Hi, next project: a battery-powered tracked carrier that climbs stairs and can also be guided along a railway line. It's for hire firms that supply track maintenance crews. The crews lug generators, tools and fastenings down station stairs and then along the line, and people hurt their backs. Plan on 60 a year. It lives in rain and mud and gets repaired in a yard with hand tools.

It has to carry 400 kg on the level and 300 kg on stairs of up to 35 degrees with 180 mm risers, do 6 km/h on the flat, and work 4 hours on a charge. The depots' chargers are 48 V. Someone steers it while walking clear of it. If contact is lost it must stop and hold, on a stair too, and a dead one must still move by hand or winch. Ready for stairs, it may be 1.2 m wide and 1.7 m long at most, with 200 mm clear underneath between the tracks. Aim for 250 kg empty, because some footbridges limit the total. Loads are lifted on by hand, so keep the loading height under 650 mm. We need at least 1.0 x 0.75 m of cargo space that can be loaded from any side and keeps loose gear on board.

On the line it drives between the rails, 1435 mm gauge. Rail heads can be flush with the ground or stand up to 172 mm above it (60E1 rail on sleepers). Each guiding point has to stand a 500 N sideways push from the rail. We have a full machining and fabrication shop with plastics printing, and regular suppliers for castings, forgings, mouldings, extrusions, rubber, electronics, heat treatment and finishes.

---

**What stairs and rails demand**

1. *Load cases.* My piece-by-piece estimate of the empty machine is 290 kg, so I size with that, not the 250 kg asked for.
   - Stair: 590 kg x 9.81 x sin 35° = 3.3 kN along the slope. Nosings lie 180 / sin 35° = 314 mm apart.
   - Turning on the spot with 400 kg, friction 0.7: each corner is pushed sideways at the ground with 690 x 9.81 x 0.7 / 4 = 1.18 kN.

**Four short triangles under the load**

2. *Track layout.* Two long, low tracks with the drives at idler height fail on clearance: a 120 mm gearbox on an axle 105 mm up leaves 45 mm. Raising the sprocket makes a triangle. One long triangle a side needs a 3.25 m belt and a frame to match, awkward to change in a yard. I choose four equal units with 1.7 m belts. Sprockets sit 342 mm up, idlers 480 mm apart. As 480 exceeds 314, each unit always spans a nosing.

3. *Rocking.* Rigid units would stand on their corners on rough ground. Free ones fold on a stair: at 35° the weight line from the pivot lands 342 x tan 35° = 239 mm downhill, right at the idler's centre (240 mm). So each unit rocks only 4° each way, onto polyurethane buffers. I estimate 750 N m on a stop, or 750 / 0.079 = 9.5 kN.

**Turning the sprockets**

4. *Gearmotor.* An in-line unit is too long: a 92 mm gearbox plus 222 mm of motor, brake and encoder is 314 mm, and half the chassis is 292. A right-angle box lets the motor lie lengthwise. A worm box at about 75% efficiency would give 71 N m; the hypoid box gives 3.8 x 25 x 0.92 = 87 N m rated and 169 peak.

| Case, per sprocket | Needed | Available |
|---|---|---|
| Stair, load shared by four | 73 N m | 87 rated |
| Stair, lower two carry all | 145 N m | 169 peak, for 30 s |
| Turning on the spot | 100 N m | 169 peak |
| Holding, lower two | 145 N m | brake 8 x 25 = 200 |

   The gearbox is rated at 130 N m and 200 peak. At 200 N m the drive shaft's 25 mm end, counted as 21 mm round because of its keyseat, sees 110 MPa in torsion. Even trebled by the keyseat's notch, that stays under the 375 MPa at which quenched and tempered 42CrMo4 yields in shear.

5. *Weight kept off the shaft.* The track's hub rocks on greased bronze bushes round a 75 mm aluminium housing. Weight and side push bend the housing with about 590 N m, or 21 MPa. The shaft carries torque and belt pull.

6. *Track frame.* A 12 mm aluminium inner plate carries hub and stops. A 3 mm steel outer plate with folded edges closes the frame through five wheel axles, a tension bar and a 40 mm post. Wheels are acetal on sealed bearings. One idler slides back 28 mm to release the belt and out 12 mm to take up stretch.

**A chassis that can't rack**

7. The side push and the wheel load bend each 6 mm drive plate with 630 N m. Alone, 134 mm wide, it would see 784 MPa and yield. A tie through its foot and a folded 2 mm bulkhead box it in. The 40 x 60 x 2 rails see about 32 MPa from 400 kg.

**Reaching the rails, then folding away**

8. *Rollers that only guide.* Rail wheels that carry the machine would lift the belts, which drive and brake it. Flanged rollers just steer it.

9. *Slide and fold.* The gauge exceeds the 1.2 m stair width, so each arm sits on a slide that draws out 272 mm, with 80 mm left in its sleeve. This leaves 15 mm of flange play. The arm swings down, and a hook stops it against two cheeks; the rail pushes it that way. A draw latch stops it swinging back.

10. *Rail height.* The arm telescopes, so the tread sits from 0 to 176 mm above ground. Pivot to roller is 552 mm on the left and 478 on the right, more than half the 910 mm between pivots. Stowed, the right arm therefore leans over the left.

**Bed, power and stopping**

11. The 910 x 1200 mm bed lies directly on the chassis, which keeps the deck at 549.5 mm. Four hinged panels are locked at the corners. Their bare frames would leave openings of up to 126 x 190 mm, and fastenings could drop on people further down the stair, so 1 mm aluminium sheet lines them inside. The sheet keeps straps from the eyes under the bed off low loads; four more eyes, welded to the bed's bearers, therefore stand 30 mm above the deck. On a stair the upper two take 300 kg x 9.81 x sin 35° = 1.7 kN, with about 125 MPa in their 10 mm legs against 235 at yield; strap tension and knocks come on top and are still to be worked out.

12. A 48 V, 50 Ah pack holds 2400 Wh; 4 hours at a mean of 480 W take 1920. Radio loss or either stop button opens the contactor, and the brakes fall in. Latching levers release them for towing. When the pack is full, resistors take the downhill energy, 56² / 6.8 = 460 W each. They are rated at 200 W, so on long flights they overheat above about 2 x 200 / 3320 = 0.12 m/s. A speed limit or larger resistors must be settled before release, and long flights have to be tested.

13. All cables stay on the chassis and none crosses a joint. Sealed entries lead them out of the control box, and ties hold the long runs to two rails.

**Making 60 a year**

- Chassis, bed, panels, slides and arms: sawn tube and laser-cut sheet, welded and powder coated. They need a welding fixture, but no dies or moulds. Bearing bores and threads are masked.
- Track plates: laser cut. The inner one is then drilled, reamed and tapped in a jig.
- Housings, hubs, shafts, axles, wheels and rollers: turned from bar, tube or rod.
- Sprockets: laser-cut C45, hardened against belt wear.
- Bought: belts, gearmotors, controllers, hand transmitter, battery, bearings, bushes, draw latches, plungers, hinges.

**Order of assembly, and service**

1. Weld and coat the frames. Fit switches, cable entries and the electronics plate, which comes off downward.
2. Set each gearmotor behind its drive plate, push in the housing with its shaft, and bolt through.
3. Slide on each track unit, fit the circlip, then the sprocket; lever on the belt and tension it.
4. Strap in the battery; close the lid and belly pan; test direction, stops and radio loss.
5. Push in the slides and pin on the arms, left before right.
6. Bond the coated sheets into the panels, hang the panels, lower the bed and fit its eight bolts.

A worn belt comes off with spanners and a lever. The battery charges in place, but lifts out only with the bed off.

**Check against the brief**

| Target | Verdict |
|---|---|
| 400 kg on the level | To be tested: rails 32 MPa and deck 48 MPa with the load spread, but the boxed drive plates are only estimated, at 100 MPa in a turn |
| 300 kg at 35° | Missed for now: the loaded carrier settles back at each step until it has its tail (1 below). To be tested once the drives are settled: if the lower two carry all, a steady climb takes 145 N m each before belt losses. That exceeds their 87 N m rating and the gearboxes' 130, and their 169 N m peak, which they can reach at the nosings, lasts only 30 s. Longer flights need stronger motors and gearboxes |
| 180 mm riser | To be tested: idler centres are only 105 mm up, so the lugs must grip the first riser; if they slip, the leading idlers have to sit higher |
| 6 km/h | To be tested: the motor turns at 4550 of its 4800 rpm, but the gearbox's input limit is unconfirmed |
| 4 h, 48 V | To be tested: 5 h if the mean draw stays at 480 W. To be asked: whether the depots' chargers suit a lithium iron phosphate pack and the sockets' 15 A |
| Steering from clear of it | To be tested: each carrier comes with a rainproof hand transmitter (not in the model yet) paired to its receiver, with a stick for speed and steering and a grip switch that stops the carrier when let go |
| Stop and hold; move when dead | Holding torque met with the load centred: 200 against 145 N m. To be tested: a sudden stop on a stair, and the push needed with all four brakes released. The model still lacks a towing eye for the winch, which must take 3.3 kN on a stair; there the rope has to be taut before the levers are raised |
| 1.2 x 1.7 m | Met without the tail: 1008 x 1520 mm, under 1.6 m long with units rocked and belts stretched. To be checked with the tail let down, which takes the full 1.7 m (1 below) |
| 200 mm clearance | Met: 244 mm under the chassis, 235 at the buffers |
| 250 kg empty | Missed: about 290 kg, before the tail is added (2 below) |
| Loading height 650 mm | Met: deck at 549.5 mm, about 587 mm over the edge of a dropped panel |
| Cargo space | Met: 848 x 1138 mm inside the panels, and 752 mm between the deck eyes |
| Loose gear kept on board | Met: the panels are lined with sheet, and only 2 mm gaps stay at the corners |
| Loading from any side | Met, but an end panel drops only with that end's arms swung down; on flat ground, arms set for flush rails must first be shortened by about 10 mm, or their flanges strike the ground |
| Gauge and rail height | Reach met on firm ground: 1435 mm, 0 to 176 mm, with only 4 mm to spare on 172 mm rails. To be tested: belts sinking between sleepers (if by more than those 4 mm, the arms must telescope further), and swinging the flanges in past the rail heads, which needs the slides part-way in |
| 500 N side push | To be tested: the hook's bar works out at 95 MPa |
| Rain and mud | To be tested: motors are sealed, but the control box has open vents with only a drained baffle behind |
| Hand-tool repair | Met for belts, rollers, drives and complete wheels on their axles; changing pressed bearings takes a press or puller |

The main weak spot is balance. Just after a nosing leaves the lower idlers, the next support is 314 mm further up. The centre of mass could then be only (655 - 314) / tan 35° = 487 mm high, which is below the deck. So a loaded carrier will settle back onto its lower idlers at each step. Loads must be low and lashed, and stairs taken in the slow mode.

Two things come next. The model that follows doesn't have the tail yet, and its release waits for both, and for the points left open above:

1. Tail: at the rear, which must then always stay downhill, a short belt beside each track, driven with it and let down by a motor, must catch the carrier before it settles back. Reaching 1700 - 800 = 900 mm from the middle, with an end of say 50 mm radius, it allows a centre of mass (900 - 50 - 314) / tan 35° = 765 mm high; its room, its strength, its weight and its way over the first and last steps have to be worked out and tested.
2. Weight, a question to the buyer: may it stay this heavy if crews load 290 - 250 = 40 kg less, and less again by the weight of the tail and of any stronger drives, wherever a footbridge limits the total?

design.py (build123d, millimetres) builds the pieces and their assembly, and ends with product, the parts list, where each made piece names the folder of its shop programs. Its other words: bodies: what moves as one, the first standing still; joins: how the copies of a body hold; joints: a tree, each at 0 in the pose drawn; stops: copies that meet at the end of a range; couples: gears, screws, belts and cables; rolls: how it runs on the floor; springs: their two ends; cables: drawn only; order: each copy with the way it comes from, and how far; show: about six seconds of the product at work; along: threaded on before the wire is fixed; slings: cloth or cord fast to two bodies; carries: the load of its use; yearly: how many are made in a year; spec: the ratings, loads, sizes and flows of such a product; drives: what moves each axis; tools: tool points with their payload. Part 1 of 4:

FILE: design.py
"""Tracked stair-climbing transport carrier with rail guide arms. x across, y along (control box at -y), z up."""

import math

from build123d import *


# ---------------------------------------------------------------- sizes

CLEARANCE = {3: 3.4, 4: 4.5, 5: 5.5, 6: 6.6, 8: 9, 10: 11, 12: 13.5}
PITCH = {3: 0.5, 4: 0.7, 5: 0.8, 6: 1, 8: 1.25, 10: 1.5, 12: 1.75}
LEAD_IN = 0.5
EDGE_BREAK = 0.3  # brushed onto the cut edges of sheets that are too large to tumble
SLIP_FIT, SPIGOT_PLAY, SPACER_PLAY, RUBBER_STRETCH = 0.02, 0.06, 0.2, 0.97
SHAFT_PRESS_FIT, HOUSING_PRESS_FIT, ACETAL_PRESS_FIT = 0.01, 0.02, 0.1  # of ball bearings, each against a shoulder: k5, N7 and in plastic
TAP_DEPTH, TAP_HOLE_DEPTH = 25, 30  # blind M10 and M12 holes in shaft ends
RIVET_NUT_D, RIVET_NUT_L, RIVET_NUT_HEAD, RIVET_NUT_BULGE = 9, 10, (13, 1.5), (12, 1.5)  # M6
WASHER, M12_WASHER = (10.5, 20, 2), (13, 24, 2.5)  # ISO 7089 M10 and M12
CLINCH_NUTS = {3: (4.2, 6.3, 1.5), 4: (5.4, 7.9, 2)}  # hole, body and height

# Bearings: bore, outside, width
AXLE_BEARING = (30, 62, 16)  # 6206
WHEEL_BEARING = (20, 47, 14)  # 6204
ROLLER_BEARING = (15, 35, 11)  # 6202

# Track belt, bought
TRACK_X, AXLE_Y = 430, 415  # 1520 over the belts, for a long stance on stairs
BELT_W, BELT_LINKS, BELT_PITCH = 140, 31, 55
BELT_INNER_R, BELT_PITCH_R, BELT_BACK_R, BELT_OUTER_R = 80, 87.5, 92, 105
IDLER_SPAN, IDLER_DROP = 240, 237
AXLE_Z = BELT_OUTER_R + IDLER_DROP
TREAD_HALF = [(-8, 13), (-19, 16), (-17, 27), (-7, 42), (-15, 56), (-13, 69), (13, 69), (13, 57), (23, 43), (13, 29), (16, 16), (8, 13)]
TREAD_TAPER, TOOTH_POCKET_L, SLIT, SLIT_ANGLE = 14, 28, (24, 1.2), 30  # the skin over each tooth is slit crosswise to let mud out
DRIVE_BAR_H, HORN_H, HORN_INNER, HORN_OUTER = 8, 13, 8, 20

# Track unit: x along the track, y up from the axle, z outward
TRACK_GAP, OUTER_PLATE_T, OUTER_FLANGE, OUTER_FLANGE_SPAN = 110, 3, 19, (6, 165)
INNER_PLATE_T, INNER_APEX_R = 12, 68
ROAD_WHEEL_R, ROAD_WHEEL_PITCH = 38, 82
ROAD_WHEEL_DROP = IDLER_DROP + BELT_INNER_R - ROAD_WHEEL_R
WHEEL_W, WHEEL_BORE, WHEEL_GROOVE_W, IDLER_WAIST_D, ROAD_WHEEL_WAIST_D = 96, 36, 44, 62, 46
IDLER_HOLES, IDLER_HOLE_D, IDLER_HOLE_R = 6, 36, 52
AXLE_SHOULDER_D, SPACER_D, END_FLOAT = 25, 27, 0.2
TIE_DROP = 152
FRAME_POST_D = 40
PLATE_NOSE_R, PLATE_FOOT_HALF, PLATE_FOOT_DROP = 26, 110, 297
INNER_WINDOW = [(14, -256), (72, -256), (72, -200), (160, -200), (96, -122), (72, -122), (14, -188)]
OUTER_WINDOW = [(10, -256), (72, -256), (72, -190), (10, -174)]
SLACK_OFF, TAKE_UP, TENSION_DROP, TENSION_BAR_X = 28, 12, 222, 96  # the idler's travel to fit a belt, and to take up its stretch
TENSION_BAR, TENSION_SCREW_L, SLOT_WASHER = (20, 25), 90, (10.5, 30, 2.5)
FORK_T, FORK_REACH, FORK_H, FORK_JAW, FORK_BRIDGE, FORK_SOCKET_D = 4, 90, 30, 17, (10, 25, 90), 12.5
# A unit rocks only enough to lie flat on rough ground. On a stair it stands on its stop, 750 N m and 1050 in a knock, so that it can't fold under the load
ROCK_ANGLE = 4
STOP_PIN_D, STOP_PIN_FOOT, STOP_PIN_HEAD, STOP_SPIGOT, STOP_BUFFER = 40, (50, 3), (44, 3), (20, 11), (56, 40)
STOP_BUFFER_ROOM, STOP_THREAD_AT = 1, 2  # the buffer has room to swell, and the thread starts above the spigot
STOP_PIN_L = STOP_PIN_FOOT[1] + STOP_BUFFER[1] + STOP_BUFFER_ROOM + STOP_PIN_HEAD[1]
STOP_SHOE, STOP_SHOE_FLOOR, STOP_SHOE_R = (35, 40, 8), 3, 30
STOP_WASHER = (13, 35, 5)  # DIN 6340

# Drive line, stations measured from the centre plane
HULL_HALF, DRIVE_PLATE_T = 298, 6
DRIVE_PLATE_W, DRIVE_PLATE_NECK, DRIVE_PLATE_Z = 134, 90, (244, 445, 490)  # foot, shoulder, top
HOUSING_SPIGOT_D, HOUSING_FLANGE_D, HOUSING_SHOULDER_D, HOUSING_BARREL_D, HOUSING_BORE = 72, 130, 88, 75, 56
HOUSING_START, HOUSING_FLANGE_END, HOUSING_SHOULDER_END, HOUSING_END = 289, 308, 320, 407
HOUSING_BOLT_R = 53
CIRCLIP_AT, CIRCLIP_T, CIRCLIP_GROOVE_D, CIRCLIP_GROOVE_W = 400, 2.5, 72, 2.7  # DIN 471, 75 mm
SLEEVE_D, GLUE_GAP, THRUST_WASHER, SEAL_CORD = 80, 0.08, (100, 2), 3
ROCK_BUSH_D, ROCK_BUSH_L, ROCK_BUSH_FLANGE, ROCK_BUSH_PRESS_FIT, ROCK_BUSH_PLAY = 85, 25, (90, 2.5), 0.08, 0.16
PIVOT_HUB_D, PIVOT_HUB_FLANGE, PIVOT_HUB_BOLT_R, PIVOT_HUB_BOLTS = 98, (134, 8), 57, 6
THRUST_FACES = (HOUSING_SHOULDER_END + THRUST_WASHER[1], CIRCLIP_AT - THRUST_WASHER[1])
PIVOT_HUB_START, PIVOT_HUB_END, NIPPLE_AT = THRUST_FACES[0] + ROCK_BUSH_FLANGE[1], THRUST_FACES[1] - END_FLOAT - ROCK_BUSH_FLANGE[1], 351
PIVOT_HUB_FACE = TRACK_X - TRACK_GAP / 2
SHAFT_START, SHAFT_END, SHAFT_INPUT_D, SHAFT_COLLAR = 212, 451, 25, (37, 5)
KEY_W, KEY_H, KEY_SEAT, KEYWAY_DEPTH = 8, 7, 4, 3.3  # DIN 6885 A
GEARBOX_KEY, HUB_KEY = (246, 56), (429, 40)  # middle, length
HUB_NOSE, HUB_FLANGE_D, HUB_SPIGOT_D, HUB_END, HUB_BOLT_R, HUB_BOLTS = (40, 8), 90, 46, 452, 37, 6
SPROCKET_T, SPROCKET_TEETH, SPROCKET_TIP_R, SPROCKET_GAP = 10, 10, 88, (19, 38)
END_WASHER = (44, 5)

# Gearbox and motor, bought: x toward the motor, y up, z along the axle
GEARBOX_SIZE, GEARBOX_W, GEARBOX_OFFSET, GEARBOX_FACE, GEAR_RATIO = 120, 92, 50, 78, 25
MOTOR_FRAME, MOTOR_PILOT_D, MOTOR_BOLT_R, MOTOR_SHAFT = 80, 70, 45, (19, 35)
MOTOR_D, MOTOR_L, MOTOR_FLANGE_T, BRAKE_L, ENCODER_L = 76, 155, 8, 45, 22
MOTOR_PLUG_AT, BRAKE_PLUG_AT, MOTOR_PLUG_DROP = 90, 174, 54
BRAKE_LEVER, BRAKE_LEVER_AT, BRAKE_RING_D, BRAKE_RELEASE = (95, 10, 5), 32, 40, 25
MOTOR_RATED, GEAR_EFFICIENCY, TOP_SPEED = 3.8, 0.92, 6  # N m, -, km/h
RATED_AMPS, PEAK_AMPS = 31, 60  # the motor's rating and the controller's limit

# Chassis. Tubes: width, height, wall, corner radius
BEAM_Y, BEAM_Z, BEAM_HALF = 645, 468, 353
BEAM_TUBE = (60, 60, 4, 6)
RAIL_TUBE = (40, 60, 2, 4)
CRUSH_TUBE, CRUSH_TUBE_HOLE = (20, 4), 20.25
TIE_TUBE, TIE_HALF = (50, 20, 3, 5), 360
BULKHEAD_T, BULKHEAD_LIP, BULKHEAD_LAP = 2, 20, 12
CABLE_RAIL, CABLE_RAIL_X, CABLE_TIE, CABLE_TIE_Y = (26, 3), 151, (4.8, 1.2), (-220, -80, 50)
CHASSIS_HALF = HULL_HALF - DRIVE_PLATE_T
CHASSIS_TOP, CHASSIS_BOTTOM = BEAM_Z + BEAM_TUBE[1] / 2, BEAM_Z - BEAM_TUBE[1] / 2
BEAM_FACE, BEAM_BACK = BEAM_Y + BEAM_TUBE[0] / 2, BEAM_Y - BEAM_TUBE[0] / 2
RAIL_INNER = CHASSIS_HALF - RAIL_TUBE[0]

# Control box and belly pan
BOX_PAD = (50, 20, 10)
BOX_BOTTOM, BOX_TOP, BOX_T = 250, CHASSIS_BOTTOM - BOX_PAD[2], 2
BOX_BACK = AXLE_Y + DRIVE_PLATE_W / 2
BOX_DEPTH, BOX_LEDGE = BEAM_FACE - BOX_T - BOX_BACK, (16, 6)
GASKET_T, GASKET_GAP = 3, 2  # foam, free and squeezed
HATCH, HATCH_Y, LID_T, LID_LAP = (430, 96), -550, 3, 16  # in the roof, under the bed
LID_SCREWS = [(k * (HATCH[0] + LID_LAP) / 3, HATCH_Y + j * (HATCH[1] + LID_LAP) / 2) for k in (-1.5, -0.5, 0.5, 1.5) for j in (-1, 1)]
BAFFLE, BAFFLE_T, BAFFLE_FLANGE, DRAIN_D = (256, 14, 150), 1.5, 15, 5
VENT, VENT_X, VENT_Z, VENT_PITCH = (60, 6), 86, (292, 381), 18
RECESS_X, RECESS_Z, RECESS_DEPTH = 238, (285, 392), 15
CONTROL_T = 1.5
SOCKET_AT, STOP_AT, ROCKER_AT, METER_AT = (269, 372), (280, 340), (253, 342), (268, 308)
PANEL_HOLE_D, ROCKER_CUTOUT, METER_CUTOUT, SOCKET_SCREW_PITCH = 22, (19, 25), (45, 26), 36
PAN_T, PAN_TOP, PAN_END, PAN_NOTCH = 1.5, 436, AXLE_Y + 12, (16, 56)
PAN_SCREW_X = (-230, 0, 230)
PAN_SCREWS = [(x, y) for y in (-AXLE_Y, AXLE_Y) for x in PAN_SCREW_X]
TIE_BOTTOM = BOX_BOTTOM + PAN_T + RIVET_NUT_HEAD[1]
TIE_Z, TIE_TOP = TIE_BOTTOM + TIE_TUBE[1] / 2, TIE_BOTTOM + TIE_TUBE[1]
ANTENNA_Z, ANTENNA_HOLE_D = 410, 6.5

# Battery and electronics
BATTERY, BATTERY_PLAY, BATTERY_PAD, BATTERY_PAD_SQUEEZE = (260, 390, 160), 1, (24, 370, 6), 2
BEARER_SIZE, BEARER_T, BATTERY_STOP = 30, 3, (30, 4)
BEARER_X, BEARER_BOTTOM = BATTERY[0] / 2 + BATTERY_PLAY + BEARER_T, TIE_BOTTOM + TIE_TUBE[3]
BATTERY_Z = BEARER_BOTTOM + BEARER_T + BATTERY_PAD[2] - BATTERY_PAD_SQUEEZE
BATTERY_PLUGS, BATTERY_PLUG_Z, BATTERY_PLUG_L = {"charge left": -45, "plus": -22, "charge right": 22, "minus": 45}, 132, 14
STRAP_W, STRAP_T, STRAP_Y, BUCKLE = 25, 1.5, 95, (45, 32, 12)
TRAY, TRAY_Y = (2 * (HULL_HALF - BOX_T - 1), BOX_DEPTH - 2, 6), -BOX_BACK - BOX_DEPTH / 2
TRAY_TOP, TRAY_HOLE_D = BOX_BOTTOM + TRAY[2], 7.5
LEDGE_X, LEDGE_Y, LEDGE_Z = HULL_HALF - BOX_T - BOX_LEDGE[0] / 2, (BOX_DEPTH - BOX_LEDGE[0]) / 2, TRAY_TOP + GASKET_GAP
LEDGE_SCREW_X, LEDGE_SCREW_Y = (-160, 0, 160), (-75, 0, 75)
TRAY_SCREWS = [(side * LEDGE_X, TRAY_Y + y) for side in (-1, 1) for y in LEDGE_SCREW_Y] + [(x, TRAY_Y + end * LEDGE_Y) for end in (-1, 1) for x in LEDGE_SCREW_X]
DRAINS = [(side * VENT_X, TRAY_Y - LEDGE_Y) for side in (-1, 1)]
CONTROLLER_X, CONTROLLER_Y, CONTROLLER_HOLES = 140, -604, (136, 76)
POWER_CABLE_D, MOTOR_CABLE_D, SIGNAL_CABLE_D, RESISTOR_CABLE_D, AERIAL_CABLE_D = 9, 13, 7, 6, 3
CONTROLLER_LEADS = {"minus": POWER_CABLE_D, "resistor": RESISTOR_CABLE_D, "rear motor": MOTOR_CABLE_D, "rear signal": SIGNAL_CABLE_D, "front signal": SIGNAL_CABLE_D, "front motor": MOTOR_CABLE_D}
CONTROLLER_PLUGS, CONTROLLER_PLUG_Z = {lead: 17 * (k - 2.5) for k, lead in enumerate(CONTROLLER_LEADS)}, 34
ENTRY_WINDOW, ENTRY_RIM, ENTRY_PLAY = (106, 22), 5, 0.15
ENTRIES = [(-CONTROLLER_X, TRAY_TOP + CONTROLLER_PLUG_Z), (CONTROLLER_X, TRAY_TOP + CONTROLLER_PLUG_Z), (0, BATTERY_Z + BATTERY_PLUG_Z)]
CONVERTER_AT, RECEIVER_AT, MODULE_HOLES = (-238, -546), (238, -546), 76
FUSE_AT, FUSE_HOLES, CONTACTOR_AT, CONTACTOR_HOLES = (BATTERY_PLUGS["plus"], -541), 68, (44, -530), 68
RESISTOR, RESISTOR_AT, RESISTOR_HOLES = (165, 60, 30), (105, 325), 152
RESISTOR_SCREWS = [(side * RESISTOR_AT[0] + way * RESISTOR_HOLES / 2, RESISTOR_AT[1]) for side in (-1, 1) for way in (-1, 1)]
FOOT_T = 4
BOARD, BOARD_Y, BOARD_HOLES, BOARD_LIFT = (100, 70, 1.6), -618, (90, 60), 8
BOARD_PLUGS = {"supply": (-31, 28), "coil": (-14, 28), "loop": (2, 28), "receiver": (25, 28), "left": (-29, -28), "mode": (0, -28), "right": (29, -28)}

# Bed
BED_W, BED_L, DECK_T = 910, 1200, 1.5
BED_TUBE, BED_BEARERS = (30, 50, 1.5, 3), 6
BEARER_PITCH = (BED_L - BED_TUBE[0]) / (BED_BEARERS - 1)
BED_BOLT_Y = [(k - (BED_BEARERS - 1) / 2) * BEARER_PITCH for k in range(1, BED_BEARERS - 1)]
DECK_Z = CHASSIS_TOP + BED_TUBE[1] + DECK_T
BED_LUG, BED_LUG_PLAY = (30, 45, 10), 0.3  # tacked on the bed's own chassis over a shim that leaves room for the coats
EYE_D, EYE_W, EYE_H, EYE_LAP, EYE_BEND_R = 10, 60, 32, 40, 18
DECK_EYE, DECK_EYE_AT = (34, 26, 15), (398, 1.5 * BEARER_PITCH - (BED_TUBE[0] + EYE_D) / 2)  # width, height and bend; 752 stays clear between them

# Panels
PANEL_TUBE, PANEL_H, PANEL_GAP = (40, 30, 1.5, 3), 270, 2
PANEL_SHEET_T = 1
END_PANEL_L = BED_W - 2 * PANEL_TUBE[1] - 2 * PANEL_GAP
END_BAYS, SIDE_BAYS = 5, 7
PANEL_TOP = DECK_Z + PANEL_H
HINGE_SPAN, HINGE_OUT, HINGE_L, HINGE_D, HINGE_PIN_D = 305, 7, 36, 13, 8
HINGE_CLIP, HINGE_CLIP_AT, HINGE_PIN_L = (6, 12, 0.7), 36.5, 40  # DIN 6799: groove, outside, thickness
END_DROP, SIDE_DROP = 100, 95
STAY_BLOCK, STAY_BLOCK_BEVEL, STAY_Z = (22, 10, 64), 30, 781
STAY_D, STAY_LOOP_R, STAY_SAG, STAY_EYE = 6, 46, 150, (20, 2.5)
STAY_X = (END_PANEL_L / 2 - PANEL_TUBE[0] / 2, BED_W / 2 - PANEL_TUBE[1] / 2)

# Corner latches: x outward, z up from the rod's axis
LATCH_RISE, LATCH_PULL, LATCH_PASS, LATCH_TURN = 18, 4, 90, 180
ROD_D, ROD_BEND_R, ROD_TAIL, HANDLE_L, HANDLE_SPLAY, GRIP = 10, 12, 309, 104, 10, (14, 34)
BARREL, BARREL_X, BARREL_BORE = (20, 28, 40, 4), 365, 11
SPRING_WIRE, SPRING_D, SPRING_FITTED, SPRING_FREE, SPRING_COILS = 1.1, 17, 36, 90, 9
COLLAR_D, COLLAR_HEAD_L, COLLAR_SLEEVE_D, COLLAR_PIN_D = 18, 9, 13, 3
KEEPER_SIZE, KEEPER_X, KEEPER_PLAY, KEEPER_CAP_L, KEEPER_NOTCH = 30, 429, 0.3, 26, (8.5, 2)
KEEPER_SLOT, NOTCH_X = (-ROD_BEND_R, ROD_D / 2 + KEEPER_PLAY), KEEPER_X + KEEPER_SIZE - KEEPER_NOTCH[1]
HANDLE_WAY = Vector(0, 0, -1).rotate(Axis.Y, -HANDLE_SPLAY)
HANDLE_X = NOTCH_X + (KEEPER_SLOT[0] * HANDLE_WAY.X + ROD_D / 2) / -HANDLE_WAY.Z  # the handle leans on the notch's upper edge
ROD_BEND_CUT = ROD_BEND_R * math.tan(math.radians(45 - HANDLE_SPLAY / 2))
LATCH_RETRACT = round(HANDLE_X - ROD_BEND_CUT - BARREL_X - BARREL[2] + 2)

# Beam slides and guide arms
SLIDE_TUBE, SLIDE_START, SLIDE_TO_SWING = (50, 50, 2.5, 5), 1, 170
WEAR_PAD, WEAR_PAD_HOLE_D, WEAR_PAD_RELIEF = (80, 38, 0.8), 14, 2  # four on the inner end leave 0.4 of play in the sleeve
LOCK_X, LOCK_HOLE_D, SLIDE_HOLE_D = 314, 10.5, 13
PLUNGER_D, PLUNGER_STROKE, PLUNGER_L, PLUNGER_THREAD, PLUNGER_BOSS = 10, 10, 26, (20, 1.5), (30, 20)
PLUNGER_REACH = PLUNGER_BOSS[1] + BEAM_TUBE[2]
SLIDE_STOP_X, SLIDE_SLOT_W, WELD_NUT, WELD_NUT_HOLE = 335, 11, (6.5, 14), 10.5  # DIN 929 M8
PIVOT_X, PIVOT_RISE = 455, {-1: 131, 1: 57}  # left, right
CHEEK_T, CHEEK_R, CHEEK_HOLE_D, CHEEK_HOLE_DROP = 5, 28, 10, 23
PIVOT_D, PIVOT_HEAD, PIVOT_WASHER = 16, (22, 4), (36, 3)
BOSS_D, BOSS_L, ARM_BUSH, ARM_BUSH_PRESS_FIT, PIVOT_PLAY = 24, 49, (18, 15), 0.04, 0.1
ROOT_W, ROOT_H, ROOT_T, ROOT_L, ROOT_WEB_START, ROOT_SLOT = 35, 45, 4, 243, 21, (48, 154, 6)
ARM_TUBE, ARM_TUBE_START, ARM_REACH = (40, 50, 2, 3), 175, 351
ARM_SLOT_W, CLAMP_L, CLAMP_PITCH, CLAMP_BLOCK_T, CLAMP_PLATE_T, CLAMP_PROUD = 14, 50, 26, 10, 6, 0.2  # under the arm
CLAMP_X, CLAMP_FACE = ROOT_L - CLAMP_L / 2, -ROOT_H / 2 - CLAMP_PROUD
TIP_PIVOT_DISTANCE = {side: ARM_REACH + rise for side, rise in PIVOT_RISE.items()}
TIP_W, TIP_Z, TIP_T, TIP_BOLT_D, TIP_BOLT_Y, TIP_BOLT_Z = 84, (-56, 46), 6, 6, 30, (-24, 14)
HOOK_T, HOOK_DEPTH, HOOK_REACH, HOOK_WAIST, HOOK_HEEL = 8, 48, 52, 12, 18
ROLLER_AT, ROLLER_Z, ROLLER_D, ROLLER_FLANGE, ROLLER_BORE = 70, (-35, 26), 68, (86, 9), 28
EAR_ROOT_W, EAR_R, ROLLER_SPACER = 70, 24, (20, 2)
ROLLER_AXLE_HEAD, ROLLER_AXLE_THREAD = (24, 6), 20
ROLLER_AXLE_RELIEF = (9.4, 3.5)  # DIN 76 for M12
# Slid out and swung down, the rollers run on standard-gauge rails. The arm's tube slides on its root and is clamped: ARM_OUT longer for
# rails that are flush with the ground under the belts, and up to ARM_IN shorter for rails that stand up to 176 over the sleepers
GAUGE, FLANGE_PLAY, RAIL_H = 1435, 15, 172  # rail 60E1, EN 13674
ARM_OUT, ARM_IN = BEAM_Z - ARM_REACH - ROLLER_AT - ROLLER_D / 2, ARM_TUBE_START - BOSS_D / 2
SLIDE_TRAVEL = (GAUGE - FLANGE_PLAY) / 2 + ROLLER_Z[1] - ROLLER_FLANGE[1] - PIVOT_X

# Draw latches, bought: x outward, z away from the cheek
TOGGLE_X, TOGGLE_RISE, TOGGLE_L, TOGGLE_OPEN = 450, 12, 130, 150
LOOP_AT, LOOP_L, LOOP_W, LOOP_BOW, LOOP_WIRE = (-42, -5), 84, 25, (8, 22, 36), 4  # the bow: where it starts, where it is widest, and its width
LOOP_REST, LOOP_DRAW = 9.2, 0.4  # shut over the hook, the bowed loop is stretched by the draw; the base is welded on with its loop shut over a gauge
HOOK_SEAT = TOGGLE_X + LOOP_AT[0] + LOOP_L + LOOP_DRAW - LOOP_WIRE / 2 - PIVOT_X
TOGGLE_POSE = [0, 108, 0, 0]

# Stowed, the left arm stands on the beam with its roller's axle, and the right arm on its slide with its hook.
EAR_TOP, EAR_BOTTOM = ROLLER_Z[1] + ROLLER_SPACER[1] + TIP_T, ROLLER_Z[0] - ROLLER_SPACER[1] - TIP_T
ARM_FOOT = {-1: Vector(TIP_PIVOT_DISTANCE[-1] + ROLLER_AT + 5, ROLLER_AXLE_THREAD - EAR_BOTTOM), 1: Vector(PIVOT_RISE[1] - HOOK_T / 2, HOOK_DEPTH)}
ARM_POSE = {side: math.degrees(math.atan2(foot.Y, foot.X) - math.asin((BEAM_Z + PIVOT_RISE[side] - CHASSIS_TOP) / foot.length)) for side, foot in ARM_FOOT.items()}

BOTH = (-1, 1)
CORNERS = [(side, end) for end in BOTH for side in BOTH]
UP = (Align.CENTER, Align.CENTER, Align.MIN)
DOWN = (Align.CENTER, Align.CENTER, Align.MAX)

# ---------------------------------------------------------------- shared sketches


def half_section(*points):
    """Half section of a turned piece from (diameter, z) or (diameter, z, chamfer)."""
    spots = [Vector(p[0] / 2, p[1]) for p in points]
    outline = []
    for k, (spot, point) in enumerate(zip(spots, points)):
        neighbours = (spots[k - 1], spots[(k + 1) % len(spots)])
        outline += [spot + (n - spot).normalized() * point[2] for n in neighbours] if len(point) > 2 else [spot]
    with BuildSketch(Plane.XZ) as sketch:
        Polygon(*outline, align=None)
    return sketch.sketch


def tube_section(width, height, wall, radius):
    with BuildSketch() as sketch:
        RectangleRounded(width, height, radius)
        RectangleRounded(width - 2 * wall, height - 2 * wall, radius - wall, mode=Mode.SUBTRACT)
    return sketch.sketch


def bent_section(plane, thickness, *points):
    """Section of a sheet with right-angle bends, along its mid-line; every inner bend radius is one thickness."""
    spots, radius = [Vector(p) for p in points], 1.5 * thickness
    ways = [(b - a).normalized() for a, b in zip(spots, spots[1:])]
    with BuildSketch(plane) as sketch:
        with BuildLine() as line:
            start = spots[0]
            for corner, before, after in zip(spots[1:], ways, ways[1:]):
                Line(start, corner - before * radius)
                start = TangentArc(corner - before * radius, corner + after * radius, tangent=before) @ 1
            Line(start, spots[-1])
        trace(line.line, line_width=thickness)
    return sketch.sketch


def tangent(a, ra, b, rb):
    """Ends of the outer tangent that lies left of the way from circle a to circle b."""
    a, b = Vector(a), Vector(b)
    normal = (b - a).normalized().rotate(Axis.Z, math.degrees(math.acos((ra - rb) / (b - a).length)))
    return a + normal * ra, b + normal * rb


def blind_thread(d, face, way):
    """Section points of a tapped hole in a shaft's end, from the drill's point to the mouth."""
    core = d - PITCH[d]
    return [(0, face - way * (TAP_HOLE_DEPTH + 0.3 * core)), (core, face - way * TAP_HOLE_DEPTH), (core, face - way * TAP_DEPTH), (d, face - way * TAP_DEPTH), (d, face)]


def cut_edges(sheet, thickness):
    """Both rims of a sheet's outline and of its windows; its round holes are left out."""
    skins = [face for face in sheet.faces() if 2 * face.area > thickness * sum(edge.length for edge in face.edges())]
    rims = [edge for face in skins for edge in face.edges() if not edge.is_closed]
    return [edge for edge in rims if rims.count(edge) == 1]


def make_tube(section, length):
    with BuildPart() as part:
        extrude(tube_section(*section), length / 2, both=True)
    return part.part


def make_ring(bore, outside, length):
    with BuildPart() as part:
        Cylinder(outside / 2, length, align=UP)
        Cylinder(bore / 2, length, align=UP, mode=Mode.SUBTRACT)
    return part.part


# ---------------------------------------------------------------- chassis


def make_chassis_rail():
    with BuildPart() as part:
        extrude(tube_section(*RAIL_TUBE), BEAM_BACK, both=True)
        with BuildSketch(Plane.YZ):
            with Locations(*[(0, y) for y in BED_BOLT_Y]):
                Circle(CRUSH_TUBE_HOLE / 2)
        extrude(amount=RAIL_TUBE[0], both=True, mode=Mode.SUBTRACT)
    return part.part


def make_crush_tube():
    """Keeps a bed bolt from drawing the rail's walls together."""
    return make_ring(CRUSH_TUBE[0] - 2 * CRUSH_TUBE[1], CRUSH_TUBE[0], RAIL_TUBE[0])


def make_beam_sleeve():
    with BuildPart() as part:
        extrude(tube_section(*BEAM_TUBE), BEAM_HALF, both=True)
        with Locations(*[Location((-BEAM_TUBE[0] / 2, 0, end * LOCK_X), (0, -90, 0)) for end in BOTH]):
            CounterSinkHole(LOCK_HOLE_D / 2, LOCK_HOLE_D / 2 + LEAD_IN, BEAM_TUBE[0] / 2, counter_sink_angle=90)
        with BuildSketch(Plane.YZ):
            with Locations((0, -LOCK_X), (0, LOCK_X)):
                Circle((PLUNGER_THREAD[0] + 1) / 2)
        extrude(amount=BEAM_TUBE[0], mode=Mode.SUBTRACT)
        with BuildSketch(Plane.XZ):
            with Locations((0, -SLIDE_STOP_X), (0, SLIDE_STOP_X)):
                Circle(WELD_NUT_HOLE / 2)
        extrude(amount=BEAM_TUBE[1], mode=Mode.SUBTRACT)
    return part.part


def make_plunger_boss():
    return make_ring(PLUNGER_THREAD[0], *PLUNGER_BOSS)


def make_axle_tie():
    """Runs through both drive plates; its ends carry the stop shoes of the track units."""
    with BuildPart() as part:
        extrude(tube_section(*TIE_TUBE), TIE_HALF, both=True)
        with BuildSketch(Plane.XZ):
            with Locations(*[(0, x) for x in PAN_SCREW_X]):
                Circle(RIVET_NUT_D / 2)
        extrude(amount=TIE_TUBE[1], mode=Mode.SUBTRACT)
    return part.part


def make_stop_shoe():
    """Its hollow cradles a rocking buffer over the buffer's whole length."""
    with BuildPart() as part:
        Box(*STOP_SHOE, align=UP)
        with Locations((0, 0, STOP_SHOE_FLOOR + STOP_SHOE_R)):
            Cylinder(STOP_SHOE_R, STOP_SHOE[1], rotation=(90, 0, 0), mode=Mode.SUBTRACT)
    return part.part


BULKHEAD_FACE = Plane((0, BOX_BACK, 0), x_dir=(1, 0, 0), z_dir=(0, -1, 0))


def make_bulkhead():
    """A channel that is welded to two drive plates, the rails and the axle tie, so that the axle can't rack in a skid turn."""
    web, low, high = BOX_BACK - BULKHEAD_T / 2, TIE_BOTTOM - BULKHEAD_T / 2, CHASSIS_BOTTOM - BULKHEAD_T / 2
    with BuildPart() as part:
        section = bent_section(Plane.YZ, BULKHEAD_T, (AXLE_Y + TIE_TUBE[0] / 2 - BULKHEAD_LAP, low), (web, low), (web, high), (BOX_BACK - BULKHEAD_LIP, high))
        extrude(section, CHASSIS_HALF, both=True)
    return part.part


def make_front_bulkhead():
    """Also the back wall of the control box, with a window for each cable entry."""
    with BuildPart() as part:
        add(make_bulkhead())
        with BuildSketch(BULKHEAD_FACE):
            with Locations(*ENTRIES):
                RectangleRounded(*ENTRY_WINDOW, 4)
        extrude(amount=BULKHEAD_T, mode=Mode.SUBTRACT)
    return part.part


def make_rear_bulkhead(edge_break=EDGE_BREAK):
    """Carries the antenna, and cools the braking resistors."""
    with BuildPart() as part:
        add(make_bulkhead())
        with BuildSketch(BULKHEAD_FACE):
            with Locations((0, ANTENNA_Z)):
                Circle(ANTENNA_HOLE_D / 2)
            with Locations(*RESISTOR_SCREWS):
                Circle(CLINCH_NUTS[4][0] / 2)
        extrude(amount=BULKHEAD_T, mode=Mode.SUBTRACT)
        if edge_break:
            chamfer(cut_edges(part, BULKHEAD_T), edge_break)
    return part.part


def make_battery_bearer():
    """An angle between the axle ties; its upright leg is the battery's side stop."""
    with BuildPart() as part:
        with BuildSketch():
            Rectangle(BEARER_SIZE, BEARER_T, align=Align.MIN)
            Rectangle(BEARER_T, BEARER_SIZE, align=Align.MIN)
        extrude(amount=AXLE_Y - TIE_TUBE[0] / 2, both=True)
    return part.part


def make_battery_stop():
    with BuildPart() as part:
        Box(*BATTERY_STOP, 2 * (BEARER_X - BEARER_T))
    return part.part


def make_cable_rail():
    with BuildPart() as part:
        Box(*CABLE_RAIL, 2 * AXLE_Y + TIE_TUBE[0])
    return part.part


def make_drive_plate():
    """Its neck leaves room for a socket on the bed bolt beside it."""
    foot, shoulder, top = (z - AXLE_Z for z in DRIVE_PLATE_Z)
    half, neck = DRIVE_PLATE_W / 2, DRIVE_PLATE_NECK / 2
    edge = [(half, foot), (half, shoulder), (neck, shoulder + half - neck), (neck, top)]
    with BuildPart() as part:
        with BuildSketch() as sketch:
            Polygon(*edge, *[(-x, y) for x, y in edge[::-1]], align=None)
            fillet(sketch.vertices(), 6)
            Circle(HOUSING_SPIGOT_D / 2 + 0.2, mode=Mode.SUBTRACT)
            with PolarLocations(HOUSING_BOLT_R, 4, 45):
                Circle(CLEARANCE[10] / 2, mode=Mode.SUBTRACT)
            with Locations((0, TIE_Z - AXLE_Z)):
                RectangleRounded(TIE_TUBE[0] + 0.4, TIE_TUBE[1] + 0.4, TIE_TUBE[3] + 0.2, mode=Mode.SUBTRACT)
        extrude(amount=DRIVE_PLATE_T)
    return part.part


def make_box_pad():
    with BuildPart() as part:
        Box(*BOX_PAD, align=DOWN)
    return part.part


def make_box_shell(edge_break=EDGE_BREAK):
    """Top and sides; the electronics plate closes it from below, and the hatch gives a hand the way to the fuse and the plugs."""
    half, roof = HULL_HALF - BOX_T / 2, BOX_TOP - BOX_T / 2
    with BuildPart() as part:
        extrude(bent_section(Plane.XZ.offset(BOX_BACK), BOX_T, (-half, BOX_BOTTOM), (-half, roof), (half, roof), (half, BOX_BOTTOM)), BOX_DEPTH, dir=(0, -1, 0))
        with Locations((0, -BEAM_FACE, sum(RECESS_Z) / 2)):
            Box(2 * HULL_HALF, 2 * RECESS_DEPTH, RECESS_Z[1] - RECESS_Z[0], mode=Mode.SUBTRACT)
        with BuildSketch(Plane.XY.offset(BOX_TOP)):
            with Locations((0, HATCH_Y)):
                RectangleRounded(*HATCH, 10)
            with Locations(*LID_SCREWS):
                Circle(CLINCH_NUTS[4][0] / 2)
        extrude(amount=-BOX_T, mode=Mode.SUBTRACT)
        if edge_break:
            chamfer(cut_edges(part, BOX_T), edge_break)
    return part.part


def make_box_lid(thickness=LID_T, edge_break=EDGE_BREAK):
    with BuildPart() as part:
        with BuildSketch():
            with Locations((0, HATCH_Y)):
                RectangleRounded(HATCH[0] + 2 * LID_LAP, HATCH[1] + 2 * LID_LAP, 8)
            with Locations(*LID_SCREWS):
                Circle(5 / 2, mode=Mode.SUBTRACT)
        extrude(amount=thickness)
        if edge_break:
            chamfer(cut_edges(part, thickness), edge_break)
    return part.part


def make_lid_gasket():
    with BuildPart() as part:
        add(make_box_lid(GASKET_T, edge_break=0))
        with BuildSketch():
            with Locations((0, HATCH_Y)):
                RectangleRounded(*HATCH, 10)
        extrude(amount=GASKET_T, mode=Mode.SUBTRACT)
    return part.part


def make_box_face(edge_break=EDGE_BREAK):
    with BuildPart() as part:
        with BuildSketch() as sketch:
            with Locations((0, (BOX_BOTTOM + BOX_TOP) / 2)):
                Rectangle(2 * HULL_HALF, BOX_TOP - BOX_BOTTOM)
            fillet(sketch.vertices().group_by(Axis.Y)[-1], 2 * BOX_T)
            with Locations(*[(side * HULL_HALF, sum(RECESS_Z) / 2) for side in BOTH]):
                Rectangle(2 * (HULL_HALF - RECESS_X), RECESS_Z[1] - RECESS_Z[0], mode=Mode.SUBTRACT)
            with Locations(*[(side * VENT_X, z) for side in BOTH for z in VENT_Z]):
                with GridLocations(0, VENT_PITCH, 1, 3):
                    SlotOverall(*VENT, mode=Mode.SUBTRACT)
        extrude(amount=BOX_T)
        if edge_break:
            chamfer(cut_edges(part, BOX_T), edge_break)
    return part.part


def make_vent_baffle():
    """Stands on the front ledge behind the vents: air passes over its top, and water runs out by the drains."""
    (width, depth, height), t = BAFFLE, BAFFLE_T
    half = [(width / 2, depth - t / 2), (width / 2, t / 2), (width / 2 + BAFFLE_FLANGE, t / 2)]
    with BuildPart() as part:
        extrude(bent_section(Plane.XY, t, *[(-x, y) for x, y in half[::-1]], *half), height, dir=(0, 0, 1))
    return part.part


def make_ledge(length, screws, drains=()):
    with BuildPart() as part:
        Box(BOX_LEDGE[0], length, BOX_LEDGE[1], align=UP)
        for d, stations in ((6, screws), (DRAIN_D, drains)):
            for y in stations:
                with Locations((0, y)):
                    Hole(d / 2)
    return part.part


def make_box_ledge():
    return make_ledge(BOX_DEPTH, LEDGE_SCREW_Y)


def make_front_ledge():
    return make_ledge(2 * LEDGE_X - BOX_LEDGE[0], LEDGE_SCREW_X, (-VENT_X, VENT_X))


def make_back_ledge():
    return make_ledge(2 * LEDGE_X - BOX_LEDGE[0], LEDGE_SCREW_X)


def make_floor_gasket():
    with BuildPart() as part:
        with BuildSketch():
            with Locations((0, TRAY_Y)):
                RectangleRounded(*TRAY[:2], 6)
                RectangleRounded(2 * LEDGE_X - BOX_LEDGE[0], 2 * LEDGE_Y - BOX_LEDGE[0], 3, mode=Mode.SUBTRACT)
            with Locations(*TRAY_SCREWS, *DRAINS):
                Circle(CLEARANCE[6] / 2, mode=Mode.SUBTRACT)
        extrude(amount=GASKET_T)
    return part.part


def make_control_plate(side):
    """Floor and ledges of a recess; z = 0 is the face that the switches sit on."""
    t, ledge = CONTROL_T, RECESS_DEPTH - BOX_T
    low, high, outer = RECESS_Z[0] - t / 2, RECESS_Z[1] + t / 2, HULL_HALF - BOX_T
    with BuildPart() as part:
        extrude(bent_section(Plane.YZ.offset(RECESS_X + 2 * t), t, (low, ledge), (low, -t / 2), (high, -t / 2), (high, ledge)), outer - RECESS_X - 2 * t, dir=(1, 0, 0))
        wall = bent_section(Plane.XZ.offset(-RECESS_Z[0] - 2 * t), t, (RECESS_X - t / 2, ledge), (RECESS_X - t / 2, -t / 2), (RECESS_X + 3 * t, -t / 2))
        extrude(wall, RECESS_Z[1] - RECESS_Z[0] - 4 * t, dir=(0, 1, 0))
        with BuildSketch():
            with Locations(SOCKET_AT, STOP_AT):
                Circle(PANEL_HOLE_D / 2 + 0.15)
            with Locations(SOCKET_AT):
                with GridLocations(SOCKET_SCREW_PITCH, 0, 2, 1):
                    Circle(CLINCH_NUTS[3][0] / 2)
            with Locations(ROCKER_AT):
                Rectangle(*ROCKER_CUTOUT)
            with Locations(METER_AT):
                Rectangle(*METER_CUTOUT)
        extrude(amount=-t, mode=Mode.SUBTRACT)
        if side < 0:
            mirror(about=Plane.YZ, mode=Mode.REPLACE)
    return part.part


BRAKE_LEVER_Y = AXLE_Y - GEARBOX_FACE - MOTOR_L - BRAKE_LEVER_AT - BRAKE_LEVER[2] / 2


def make_belly_pan(edge_break=EDGE_BREAK):
    """The brakes' release levers stand out through the notches in its sides."""
    half, floor = CHASSIS_HALF - PAN_T / 2, BOX_BOTTOM + PAN_T / 2
    with BuildPart() as part:
        extrude(bent_section(Plane.XZ, PAN_T, (-half, PAN_TOP), (-half, floor), (half, floor), (half, PAN_TOP)), AXLE_Y - DRIVE_PLATE_W / 2 - 2, both=True)
        with Locations((0, 0, BOX_BOTTOM)):
            Box(2 * (CHASSIS_HALF - 4 * PAN_T), 2 * PAN_END, PAN_T, align=UP)
        with Locations(*[(x, y, BOX_BOTTOM) for x, y in PAN_SCREWS]):
            Cylinder(CLEARANCE[6] / 2 + 0.7, PAN_T, align=UP, mode=Mode.SUBTRACT)
        with BuildSketch(Plane.YZ):
            with Locations(*[(end * BRAKE_LEVER_Y, PAN_TOP) for end in BOTH]):
                SlotOverall(2 * PAN_NOTCH[1], PAN_NOTCH[0], rotation=90)
        extrude(amount=CHASSIS_HALF, both=True, mode=Mode.SUBTRACT)
        if edge_break:
            chamfer(cut_edges(part, PAN_T), edge_break)
    return part.part


def make_battery_pad():
    with BuildPart() as part:
        with BuildSketch():
            RectangleRounded(*BATTERY_PAD[:2], 3)
        extrude(amount=BATTERY_PAD[2])
    return part.part


UNIT_SCREWS = [(side * CONTROLLER_X + i * CONTROLLER_HOLES[0] / 2, CONTROLLER_Y + j * CONTROLLER_HOLES[1] / 2) for side in BOTH for i in BOTH for j in BOTH]
UNIT_SCREWS += [(x, y + i * pitch / 2) for (x, y), pitch in ((CONVERTER_AT, MODULE_HOLES), (RECEIVER_AT, MODULE_HOLES), (FUSE_AT, FUSE_HOLES)) for i in BOTH]
UNIT_SCREWS += [(CONTACTOR_AT[0] + i * CONTACTOR_HOLES / 2, CONTACTOR_AT[1]) for i in BOTH]
BOARD_SCREWS = [(i * BOARD_HOLES[0] / 2, BOARD_Y + j * BOARD_HOLES[1] / 2) for i in BOTH for j in BOTH]


def make_electronics_plate(edge_break=EDGE_BREAK):
    """Floor of the box and heat sink of the controllers; it comes off downward with all that it carries."""
    with BuildPart() as part:
        with BuildSketch():
            with Locations((0, TRAY_Y)):
                RectangleRounded(*TRAY[:2], 6)
            for d, spots in ((TRAY_HOLE_D, TRAY_SCREWS + DRAINS), (4, UNIT_SCREWS), (3, BOARD_SCREWS)):
                with Locations(*spots):
                    Circle(d / 2, mode=Mode.SUBTRACT)
        extrude(amount=TRAY[2])
        if edge_break:
            chamfer(cut_edges(part, TRAY[2]), edge_break)
    return part.part


def make_control_board():
    with BuildPart() as part:
        with BuildSketch():
            Rectangle(*BOARD[:2])
            with GridLocations(*BOARD_HOLES, 2, 2):
                Circle(3.2 / 2, mode=Mode.SUBTRACT)
        extrude(amount=BOARD[2])
    return part.part


# ---------------------------------------------------------------- drive line


def make_axle_housing():
    seat, width = AXLE_BEARING[1] - HOUSING_PRESS_FIT, AXLE_BEARING[2]
    barrel, outer_floor = HOUSING_BARREL_D - GLUE_GAP, HOUSING_END - width - END_FLOAT
    with BuildPart() as part:
        revolve(half_section(
            (seat, HOUSING_START, LEAD_IN), (HOUSING_SPIGOT_D - SPIGOT_PLAY, HOUSING_START, LEAD_IN), (HOUSING_SPIGOT_D - SPIGOT_PLAY, HULL_HALF),
            (HOUSING_FLANGE_D, HULL_HALF, LEAD_IN), (HOUSING_FLANGE_D, HOUSING_FLANGE_END, LEAD_IN), (HOUSING_SHOULDER_D, HOUSING_FLANGE_END),
            (HOUSING_SHOULDER_D, HOUSING_SHOULDER_END, LEAD_IN), (barrel, HOUSING_SHOULDER_END), (barrel, CIRCLIP_AT), (CIRCLIP_GROOVE_D, CIRCLIP_AT),
            (CIRCLIP_GROOVE_D, CIRCLIP_AT + CIRCLIP_GROOVE_W), (barrel, CIRCLIP_AT + CIRCLIP_GROOVE_W), (barrel, HOUSING_END, 1), (seat, HOUSING_END, LEAD_IN),
            (seat, outer_floor), (HOUSING_BORE, outer_floor), (HOUSING_BORE, HOUSING_START + width), (seat, HOUSING_START + width)), Axis.Z)
        with Locations((0, 0, HOUSING_FLANGE_END)):
            with PolarLocations(HOUSING_BOLT_R, 4, 45):
                Hole(CLEARANCE[10] / 2, HOUSING_FLANGE_END - HULL_HALF)
    return part.part


def make_pivot_sleeve():
    """The steel face on which the rocking bushes run; it is bonded to the housing."""
    d, end = SLEEVE_D - ROCK_BUSH_PLAY, THRUST_FACES[1] - END_FLOAT
    with BuildPart() as part:
        revolve(half_section((HOUSING_BARREL_D, HOUSING_SHOULDER_END), (d, HOUSING_SHOULDER_END), (d, end, LEAD_IN), (HOUSING_BARREL_D, end)), Axis.Z)
    return part.part


def make_inner_thrust_washer():
    return make_ring(SLEEVE_D + SPACER_PLAY, *THRUST_WASHER)


def make_outer_thrust_washer():
    return make_ring(HOUSING_BARREL_D + SPACER_PLAY, *THRUST_WASHER)


def make_drive_shaft():
    """The end bolt clamps hub, outer bearing, spacer and inner bearing against the collar."""
    d, small, collar, seat_end = AXLE_BEARING[0], SHAFT_INPUT_D - SLIP_FIT, HOUSING_START - SHAFT_COLLAR[1], HOUSING_START + AXLE_BEARING[2]
    with BuildPart() as part:
        revolve(half_section(
            (0, SHAFT_START), (small, SHAFT_START, 1), (small, collar), (SHAFT_COLLAR[0], collar, LEAD_IN), (SHAFT_COLLAR[0], HOUSING_START, LEAD_IN),
            (d + SHAFT_PRESS_FIT, HOUSING_START), (d + SHAFT_PRESS_FIT, seat_end), (d - SLIP_FIT, seat_end + 1), (d - SLIP_FIT, SHAFT_END, 1), *blind_thread(10, SHAFT_END, 1)[::-1]), Axis.Z)
        for seat, (middle, length) in ((SHAFT_INPUT_D, GEARBOX_KEY), (d, HUB_KEY)):
            with BuildSketch(Plane.YZ.offset(seat / 2 - KEY_SEAT)):
                with Locations((0, middle)):
                    SlotOverall(length, KEY_W, rotation=90)
            extrude(amount=KEY_H, mode=Mode.SUBTRACT)
    return part.part


def make_shaft_spacer():
    return make_ring(AXLE_BEARING[0] + 1, SHAFT_COLLAR[0], HOUSING_END - HOUSING_START - 2 * AXLE_BEARING[2])


def make_sprocket_hub():
    bore, face, nose = AXLE_BEARING[0], TRACK_X - SPROCKET_T / 2, HOUSING_END + HUB_NOSE[1]
    with BuildPart() as part:
        revolve(half_section(
            (bore, HOUSING_END, LEAD_IN), (HUB_NOSE[0], HOUSING_END), (HUB_NOSE[0], nose), (HUB_FLANGE_D, nose, LEAD_IN), (HUB_FLANGE_D, face, LEAD_IN),
            (HUB_SPIGOT_D - 0.2, face), (HUB_SPIGOT_D - 0.2, HUB_END, 1), (bore, HUB_END, LEAD_IN)), Axis.Z)
        with Locations((0, 0, HOUSING_END)):
            Box(bore / 2 + KEYWAY_DEPTH, KEY_W, HUB_END - HOUSING_END, align=(Align.MIN, Align.CENTER, Align.MIN), mode=Mode.SUBTRACT)
        with Locations((0, 0, face)):
            with PolarLocations(HUB_BOLT_R, HUB_BOLTS, 30):
                Hole(8 / 2, face - nose)
    return part.part


def make_sprocket():
    root = BELT_INNER_R - DRIVE_BAR_H
    with BuildPart() as part:
        with BuildSketch() as sketch:
            Circle(SPROCKET_TIP_R)
            with PolarLocations(0, SPROCKET_TEETH):
                Polygon((root, -SPROCKET_GAP[0] / 2), (SPROCKET_TIP_R, -SPROCKET_GAP[1] / 2), (SPROCKET_TIP_R + 1, 0), (SPROCKET_TIP_R, SPROCKET_GAP[1] / 2), (root, SPROCKET_GAP[0] / 2), align=None, mode=Mode.SUBTRACT)
            fillet([v for v in sketch.vertices() if Vector(v).length > root], 4)
            Circle(HUB_SPIGOT_D / 2 + 0.1, mode=Mode.SUBTRACT)
            with PolarLocations(HUB_BOLT_R, HUB_BOLTS, 30):
                Circle(CLEARANCE[8] / 2, mode=Mode.SUBTRACT)
        extrude(amount=SPROCKET_T)
    return part.part


def make_end_washer():
    return make_ring(CLEARANCE[10], *END_WASHER)

# ---------------------------------------------------------------- track unit

FIXED_AXLES = [(-IDLER_SPAN, -IDLER_DROP)] + [(k * ROAD_WHEEL_PITCH, -ROAD_WHEEL_DROP) for k in (-1, 0, 1)] + [(0, -TIE_DROP)]
TENSION_AXLE = (IDLER_SPAN, -IDLER_DROP)
TENSION_BAR_AT = (TENSION_BAR_X, -TENSION_DROP)
STOP_PINS = [Vector(way * ((TIE_TUBE[0] + STOP_BUFFER[0]) / 2 + STOP_SHOE_FLOOR), TIE_Z - AXLE_Z).rotate(Axis.Z, way * ROCK_ANGLE) for way in BOTH]


def make_track_plate(t, apex, apex_r, window_corners):
    """The flat part of a side plate, with its windows, its holes and the idler's slot."""
    top, nose = tangent(apex, apex_r, TENSION_AXLE, PLATE_NOSE_R)
    chin, foot = tangent(TENSION_AXLE, PLATE_NOSE_R, (PLATE_FOOT_HALF, PLATE_NOSE_R - PLATE_FOOT_DROP), PLATE_NOSE_R)
    with BuildPart() as part:
        with BuildSketch():
            Polygon(apex, (0, -PLATE_FOOT_DROP), (PLATE_FOOT_HALF, -PLATE_FOOT_DROP), foot, chin, nose, top, align=None)
            with Locations(apex):
                Circle(apex_r)
            with Locations(TENSION_AXLE, (PLATE_FOOT_HALF, PLATE_NOSE_R - PLATE_FOOT_DROP)):
                Circle(PLATE_NOSE_R)
            with BuildSketch(mode=Mode.SUBTRACT) as window:
                Polygon(*window_corners, align=None)
                fillet(window.vertices(), 8)
        extrude(amount=t, dir=(0, 0, 1))
        mirror(about=Plane.YZ)
        with BuildSketch():
            with Locations(*FIXED_AXLES, TENSION_BAR_AT):
                Circle(CLEARANCE[10] / 2)
            with Locations((IDLER_SPAN + (TAKE_UP - SLACK_OFF) / 2, -IDLER_DROP)):
                SlotOverall(SLACK_OFF + TAKE_UP + 10.4, CLEARANCE[10])
        extrude(amount=t, mode=Mode.SUBTRACT)
    return part.part


def make_inner_track_plate(edge_break=EDGE_BREAK):
    with BuildPart() as part:
        add(make_track_plate(INNER_PLATE_T, (0, 0), INNER_APEX_R, INNER_WINDOW))
        with BuildSketch():
            Circle(PIVOT_HUB_D / 2 + 0.2)
            with PolarLocations(PIVOT_HUB_BOLT_R, PIVOT_HUB_BOLTS, 30):
                Circle(8 / 2)
            with Locations(*STOP_PINS):
                Circle(STOP_SPIGOT[0] / 2)
        extrude(amount=INNER_PLATE_T, mode=Mode.SUBTRACT)
        if edge_break:
            chamfer(cut_edges(part, INNER_PLATE_T), edge_break)
    return part.part


def make_outer_track_plate(edge_break=EDGE_BREAK):
    """Its two sloping edges are folded outward."""
    t, apex, (start, end) = OUTER_PLATE_T, (0, -TIE_DROP), OUTER_FLANGE_SPAN
    top, nose = tangent(apex, PLATE_NOSE_R, TENSION_AXLE, PLATE_NOSE_R)
    slope = (nose - top).normalized()
    with BuildPart() as part:
        across = Plane(top + slope * start, x_dir=slope.rotate(Axis.Z, 90), z_dir=slope)
        extrude(bent_section(across, t, (-t, t / 2), (2.5 * t, t / 2), (2.5 * t, OUTER_FLANGE)), end - start, dir=slope)
        mirror(about=Plane.YZ)
        add(make_track_plate(t, apex, PLATE_NOSE_R, OUTER_WINDOW))
        if edge_break:
            chamfer(cut_edges(part, t), edge_break)
    return part.part


def make_pivot_hub():
    """Carries a track unit on the axle housing; its flange is screwed to the inner plate, and grease goes in between its bushes."""
    seat, (flange, thick) = ROCK_BUSH_D - ROCK_BUSH_PRESS_FIT, PIVOT_HUB_FLANGE
    with BuildPart() as part:
        revolve(half_section(
            (seat, PIVOT_HUB_START, LEAD_IN), (PIVOT_HUB_D, PIVOT_HUB_START, 1), (PIVOT_HUB_D, PIVOT_HUB_FACE), (flange, PIVOT_HUB_FACE, LEAD_IN),
            (flange, PIVOT_HUB_FACE + thick, LEAD_IN), (PIVOT_HUB_D, PIVOT_HUB_FACE + thick), (PIVOT_HUB_D, PIVOT_HUB_END, LEAD_IN), (seat, PIVOT_HUB_END, LEAD_IN)), Axis.Z)
        with Locations((0, 0, PIVOT_HUB_FACE + thick)):
            with PolarLocations(PIVOT_HUB_BOLT_R, PIVOT_HUB_BOLTS, 30):
                Hole(CLEARANCE[8] / 2, thick)
        with Locations(Plane.YZ * Pos(0, NIPPLE_AT)):
            Cylinder(6 / 2, PIVOT_HUB_D, align=UP, mode=Mode.SUBTRACT)
    return part.part


def make_rocking_stop_pin():
    """Its spigot takes the shear in the plate's reamed hole, its foot takes the tilt, and its head keeps the buffer on."""
    (spigot, depth), (foot, seat), head, neck = STOP_SPIGOT, STOP_PIN_FOOT, STOP_PIN_HEAD[0], STOP_PIN_L - STOP_PIN_HEAD[1]
    with BuildPart() as part:
        revolve(half_section(
            *blind_thread(12, STOP_THREAD_AT, -1), (CLEARANCE[12], STOP_THREAD_AT), (CLEARANCE[12], -depth), (spigot - SPIGOT_PLAY, -depth, LEAD_IN), (spigot - SPIGOT_PLAY, 0),
            (foot, 0), (foot, seat), (STOP_PIN_D, seat), (STOP_PIN_D, neck), (head, neck), (head, STOP_PIN_L, 1.5), (0, STOP_PIN_L)), Axis.Z)
    return part.part


def make_frame_post():
    """Ties the top of the outer plate to the inner one; its wide ends keep the frame from racking."""
    half = TRACK_GAP / 2
    with BuildPart() as part:
        revolve(half_section(*blind_thread(10, -half, -1), (FRAME_POST_D, -half, LEAD_IN), (FRAME_POST_D, half, LEAD_IN), *blind_thread(10, half, 1)[::-1]), Axis.Z)
    return part.part


def make_wheel_axle():
    d, half, shoulder = WHEEL_BEARING[0] + SHAFT_PRESS_FIT, TRACK_GAP / 2, WHEEL_W / 2 - WHEEL_BEARING[2]
    with BuildPart() as part:
        revolve(half_section(
            *blind_thread(10, -half, -1), (d, -half, LEAD_IN), (d, -shoulder), (AXLE_SHOULDER_D, -shoulder), (AXLE_SHOULDER_D, shoulder),
            (d, shoulder), (d, half, LEAD_IN), *blind_thread(10, half, 1)[::-1]), Axis.Z)
    return part.part


def make_wheel(radius, waist, holes=0):
    half, floor, groove, seat = WHEEL_W / 2, WHEEL_W / 2 - WHEEL_BEARING[2], WHEEL_GROOVE_W / 2, WHEEL_BEARING[1] - ACETAL_PRESS_FIT
    side = [(waist, groove), (2 * radius, groove), (2 * radius, half, 2), (seat, half, 1), (seat, floor), (WHEEL_BORE, floor)]
    with BuildPart() as part:
        revolve(half_section(*side, *[(d, -z, *rest) for d, z, *rest in side[::-1]]), Axis.Z)
        if holes:
            with PolarLocations(IDLER_HOLE_R, holes, 30):
                Cylinder(IDLER_HOLE_D / 2, WHEEL_W, mode=Mode.SUBTRACT)
    return part.part


def make_idler():
    return make_wheel(BELT_INNER_R, IDLER_WAIST_D, IDLER_HOLES)


def make_road_wheel():
    return make_wheel(ROAD_WHEEL_R, ROAD_WHEEL_WAIST_D)


WHEEL_SPACER_L = (TRACK_GAP - WHEEL_W) / 2 - END_FLOAT


def make_wheel_spacer():
    return make_ring(WHEEL_BEARING[0] + SPACER_PLAY, SPACER_D, WHEEL_SPACER_L)


def make_fork_spacer():
    return make_ring(WHEEL_BEARING[0] + SPACER_PLAY, SPACER_D, WHEEL_SPACER_L - FORK_T - END_FLOAT)


def make_tension_fork():
    """A U round the idler; its origin lies on the idler's axle."""
    half, back, rise = TRACK_GAP / 2 - END_FLOAT - FORK_T / 2, FORK_T / 2 - FORK_REACH, IDLER_DROP - TENSION_DROP
    with BuildPart() as part:
        extrude(bent_section(Plane.XZ, FORK_T, (FORK_H, half), (back, half), (back, -half), (FORK_H, -half)), 2 * FORK_H, both=True)
        with BuildSketch():
            low, high = rise - FORK_H / 2, rise + FORK_H / 2
            Polygon((-FORK_REACH, low), (FORK_H - FORK_REACH, low), (-FORK_H, -FORK_JAW), (FORK_JAW, -FORK_JAW), (FORK_JAW, FORK_JAW), (-FORK_H, high), (-FORK_REACH, high), align=None)
            with Locations((FORK_JAW + 0.15, 0)):
                SlotCenterToCenter(2 * FORK_JAW, WHEEL_BEARING[0] + 0.3, mode=Mode.SUBTRACT)
        extrude(amount=TRACK_GAP, both=True, mode=Mode.INTERSECT)
    return part.part


def make_fork_bridge():
    """Stiffens the back of the fork; the tension screw's tip sits in its hole and keeps the fork in line."""
    with BuildPart() as part:
        Box(*FORK_BRIDGE)
        Cylinder(FORK_SOCKET_D / 2, FORK_BRIDGE[0], rotation=(0, 90, 0), mode=Mode.SUBTRACT)
    return part.part


def make_tension_bar():
    with BuildPart() as part:
        Box(*TENSION_BAR, TRACK_GAP)
        for way in BOTH:
            revolve(half_section(*blind_thread(10, way * TRACK_GAP / 2, way), (0, way * TRACK_GAP / 2)), Axis.Z, mode=Mode.SUBTRACT)
        Cylinder(12 / 2, TENSION_BAR[0], rotation=(0, 90, 0), mode=Mode.SUBTRACT)
    return part.part
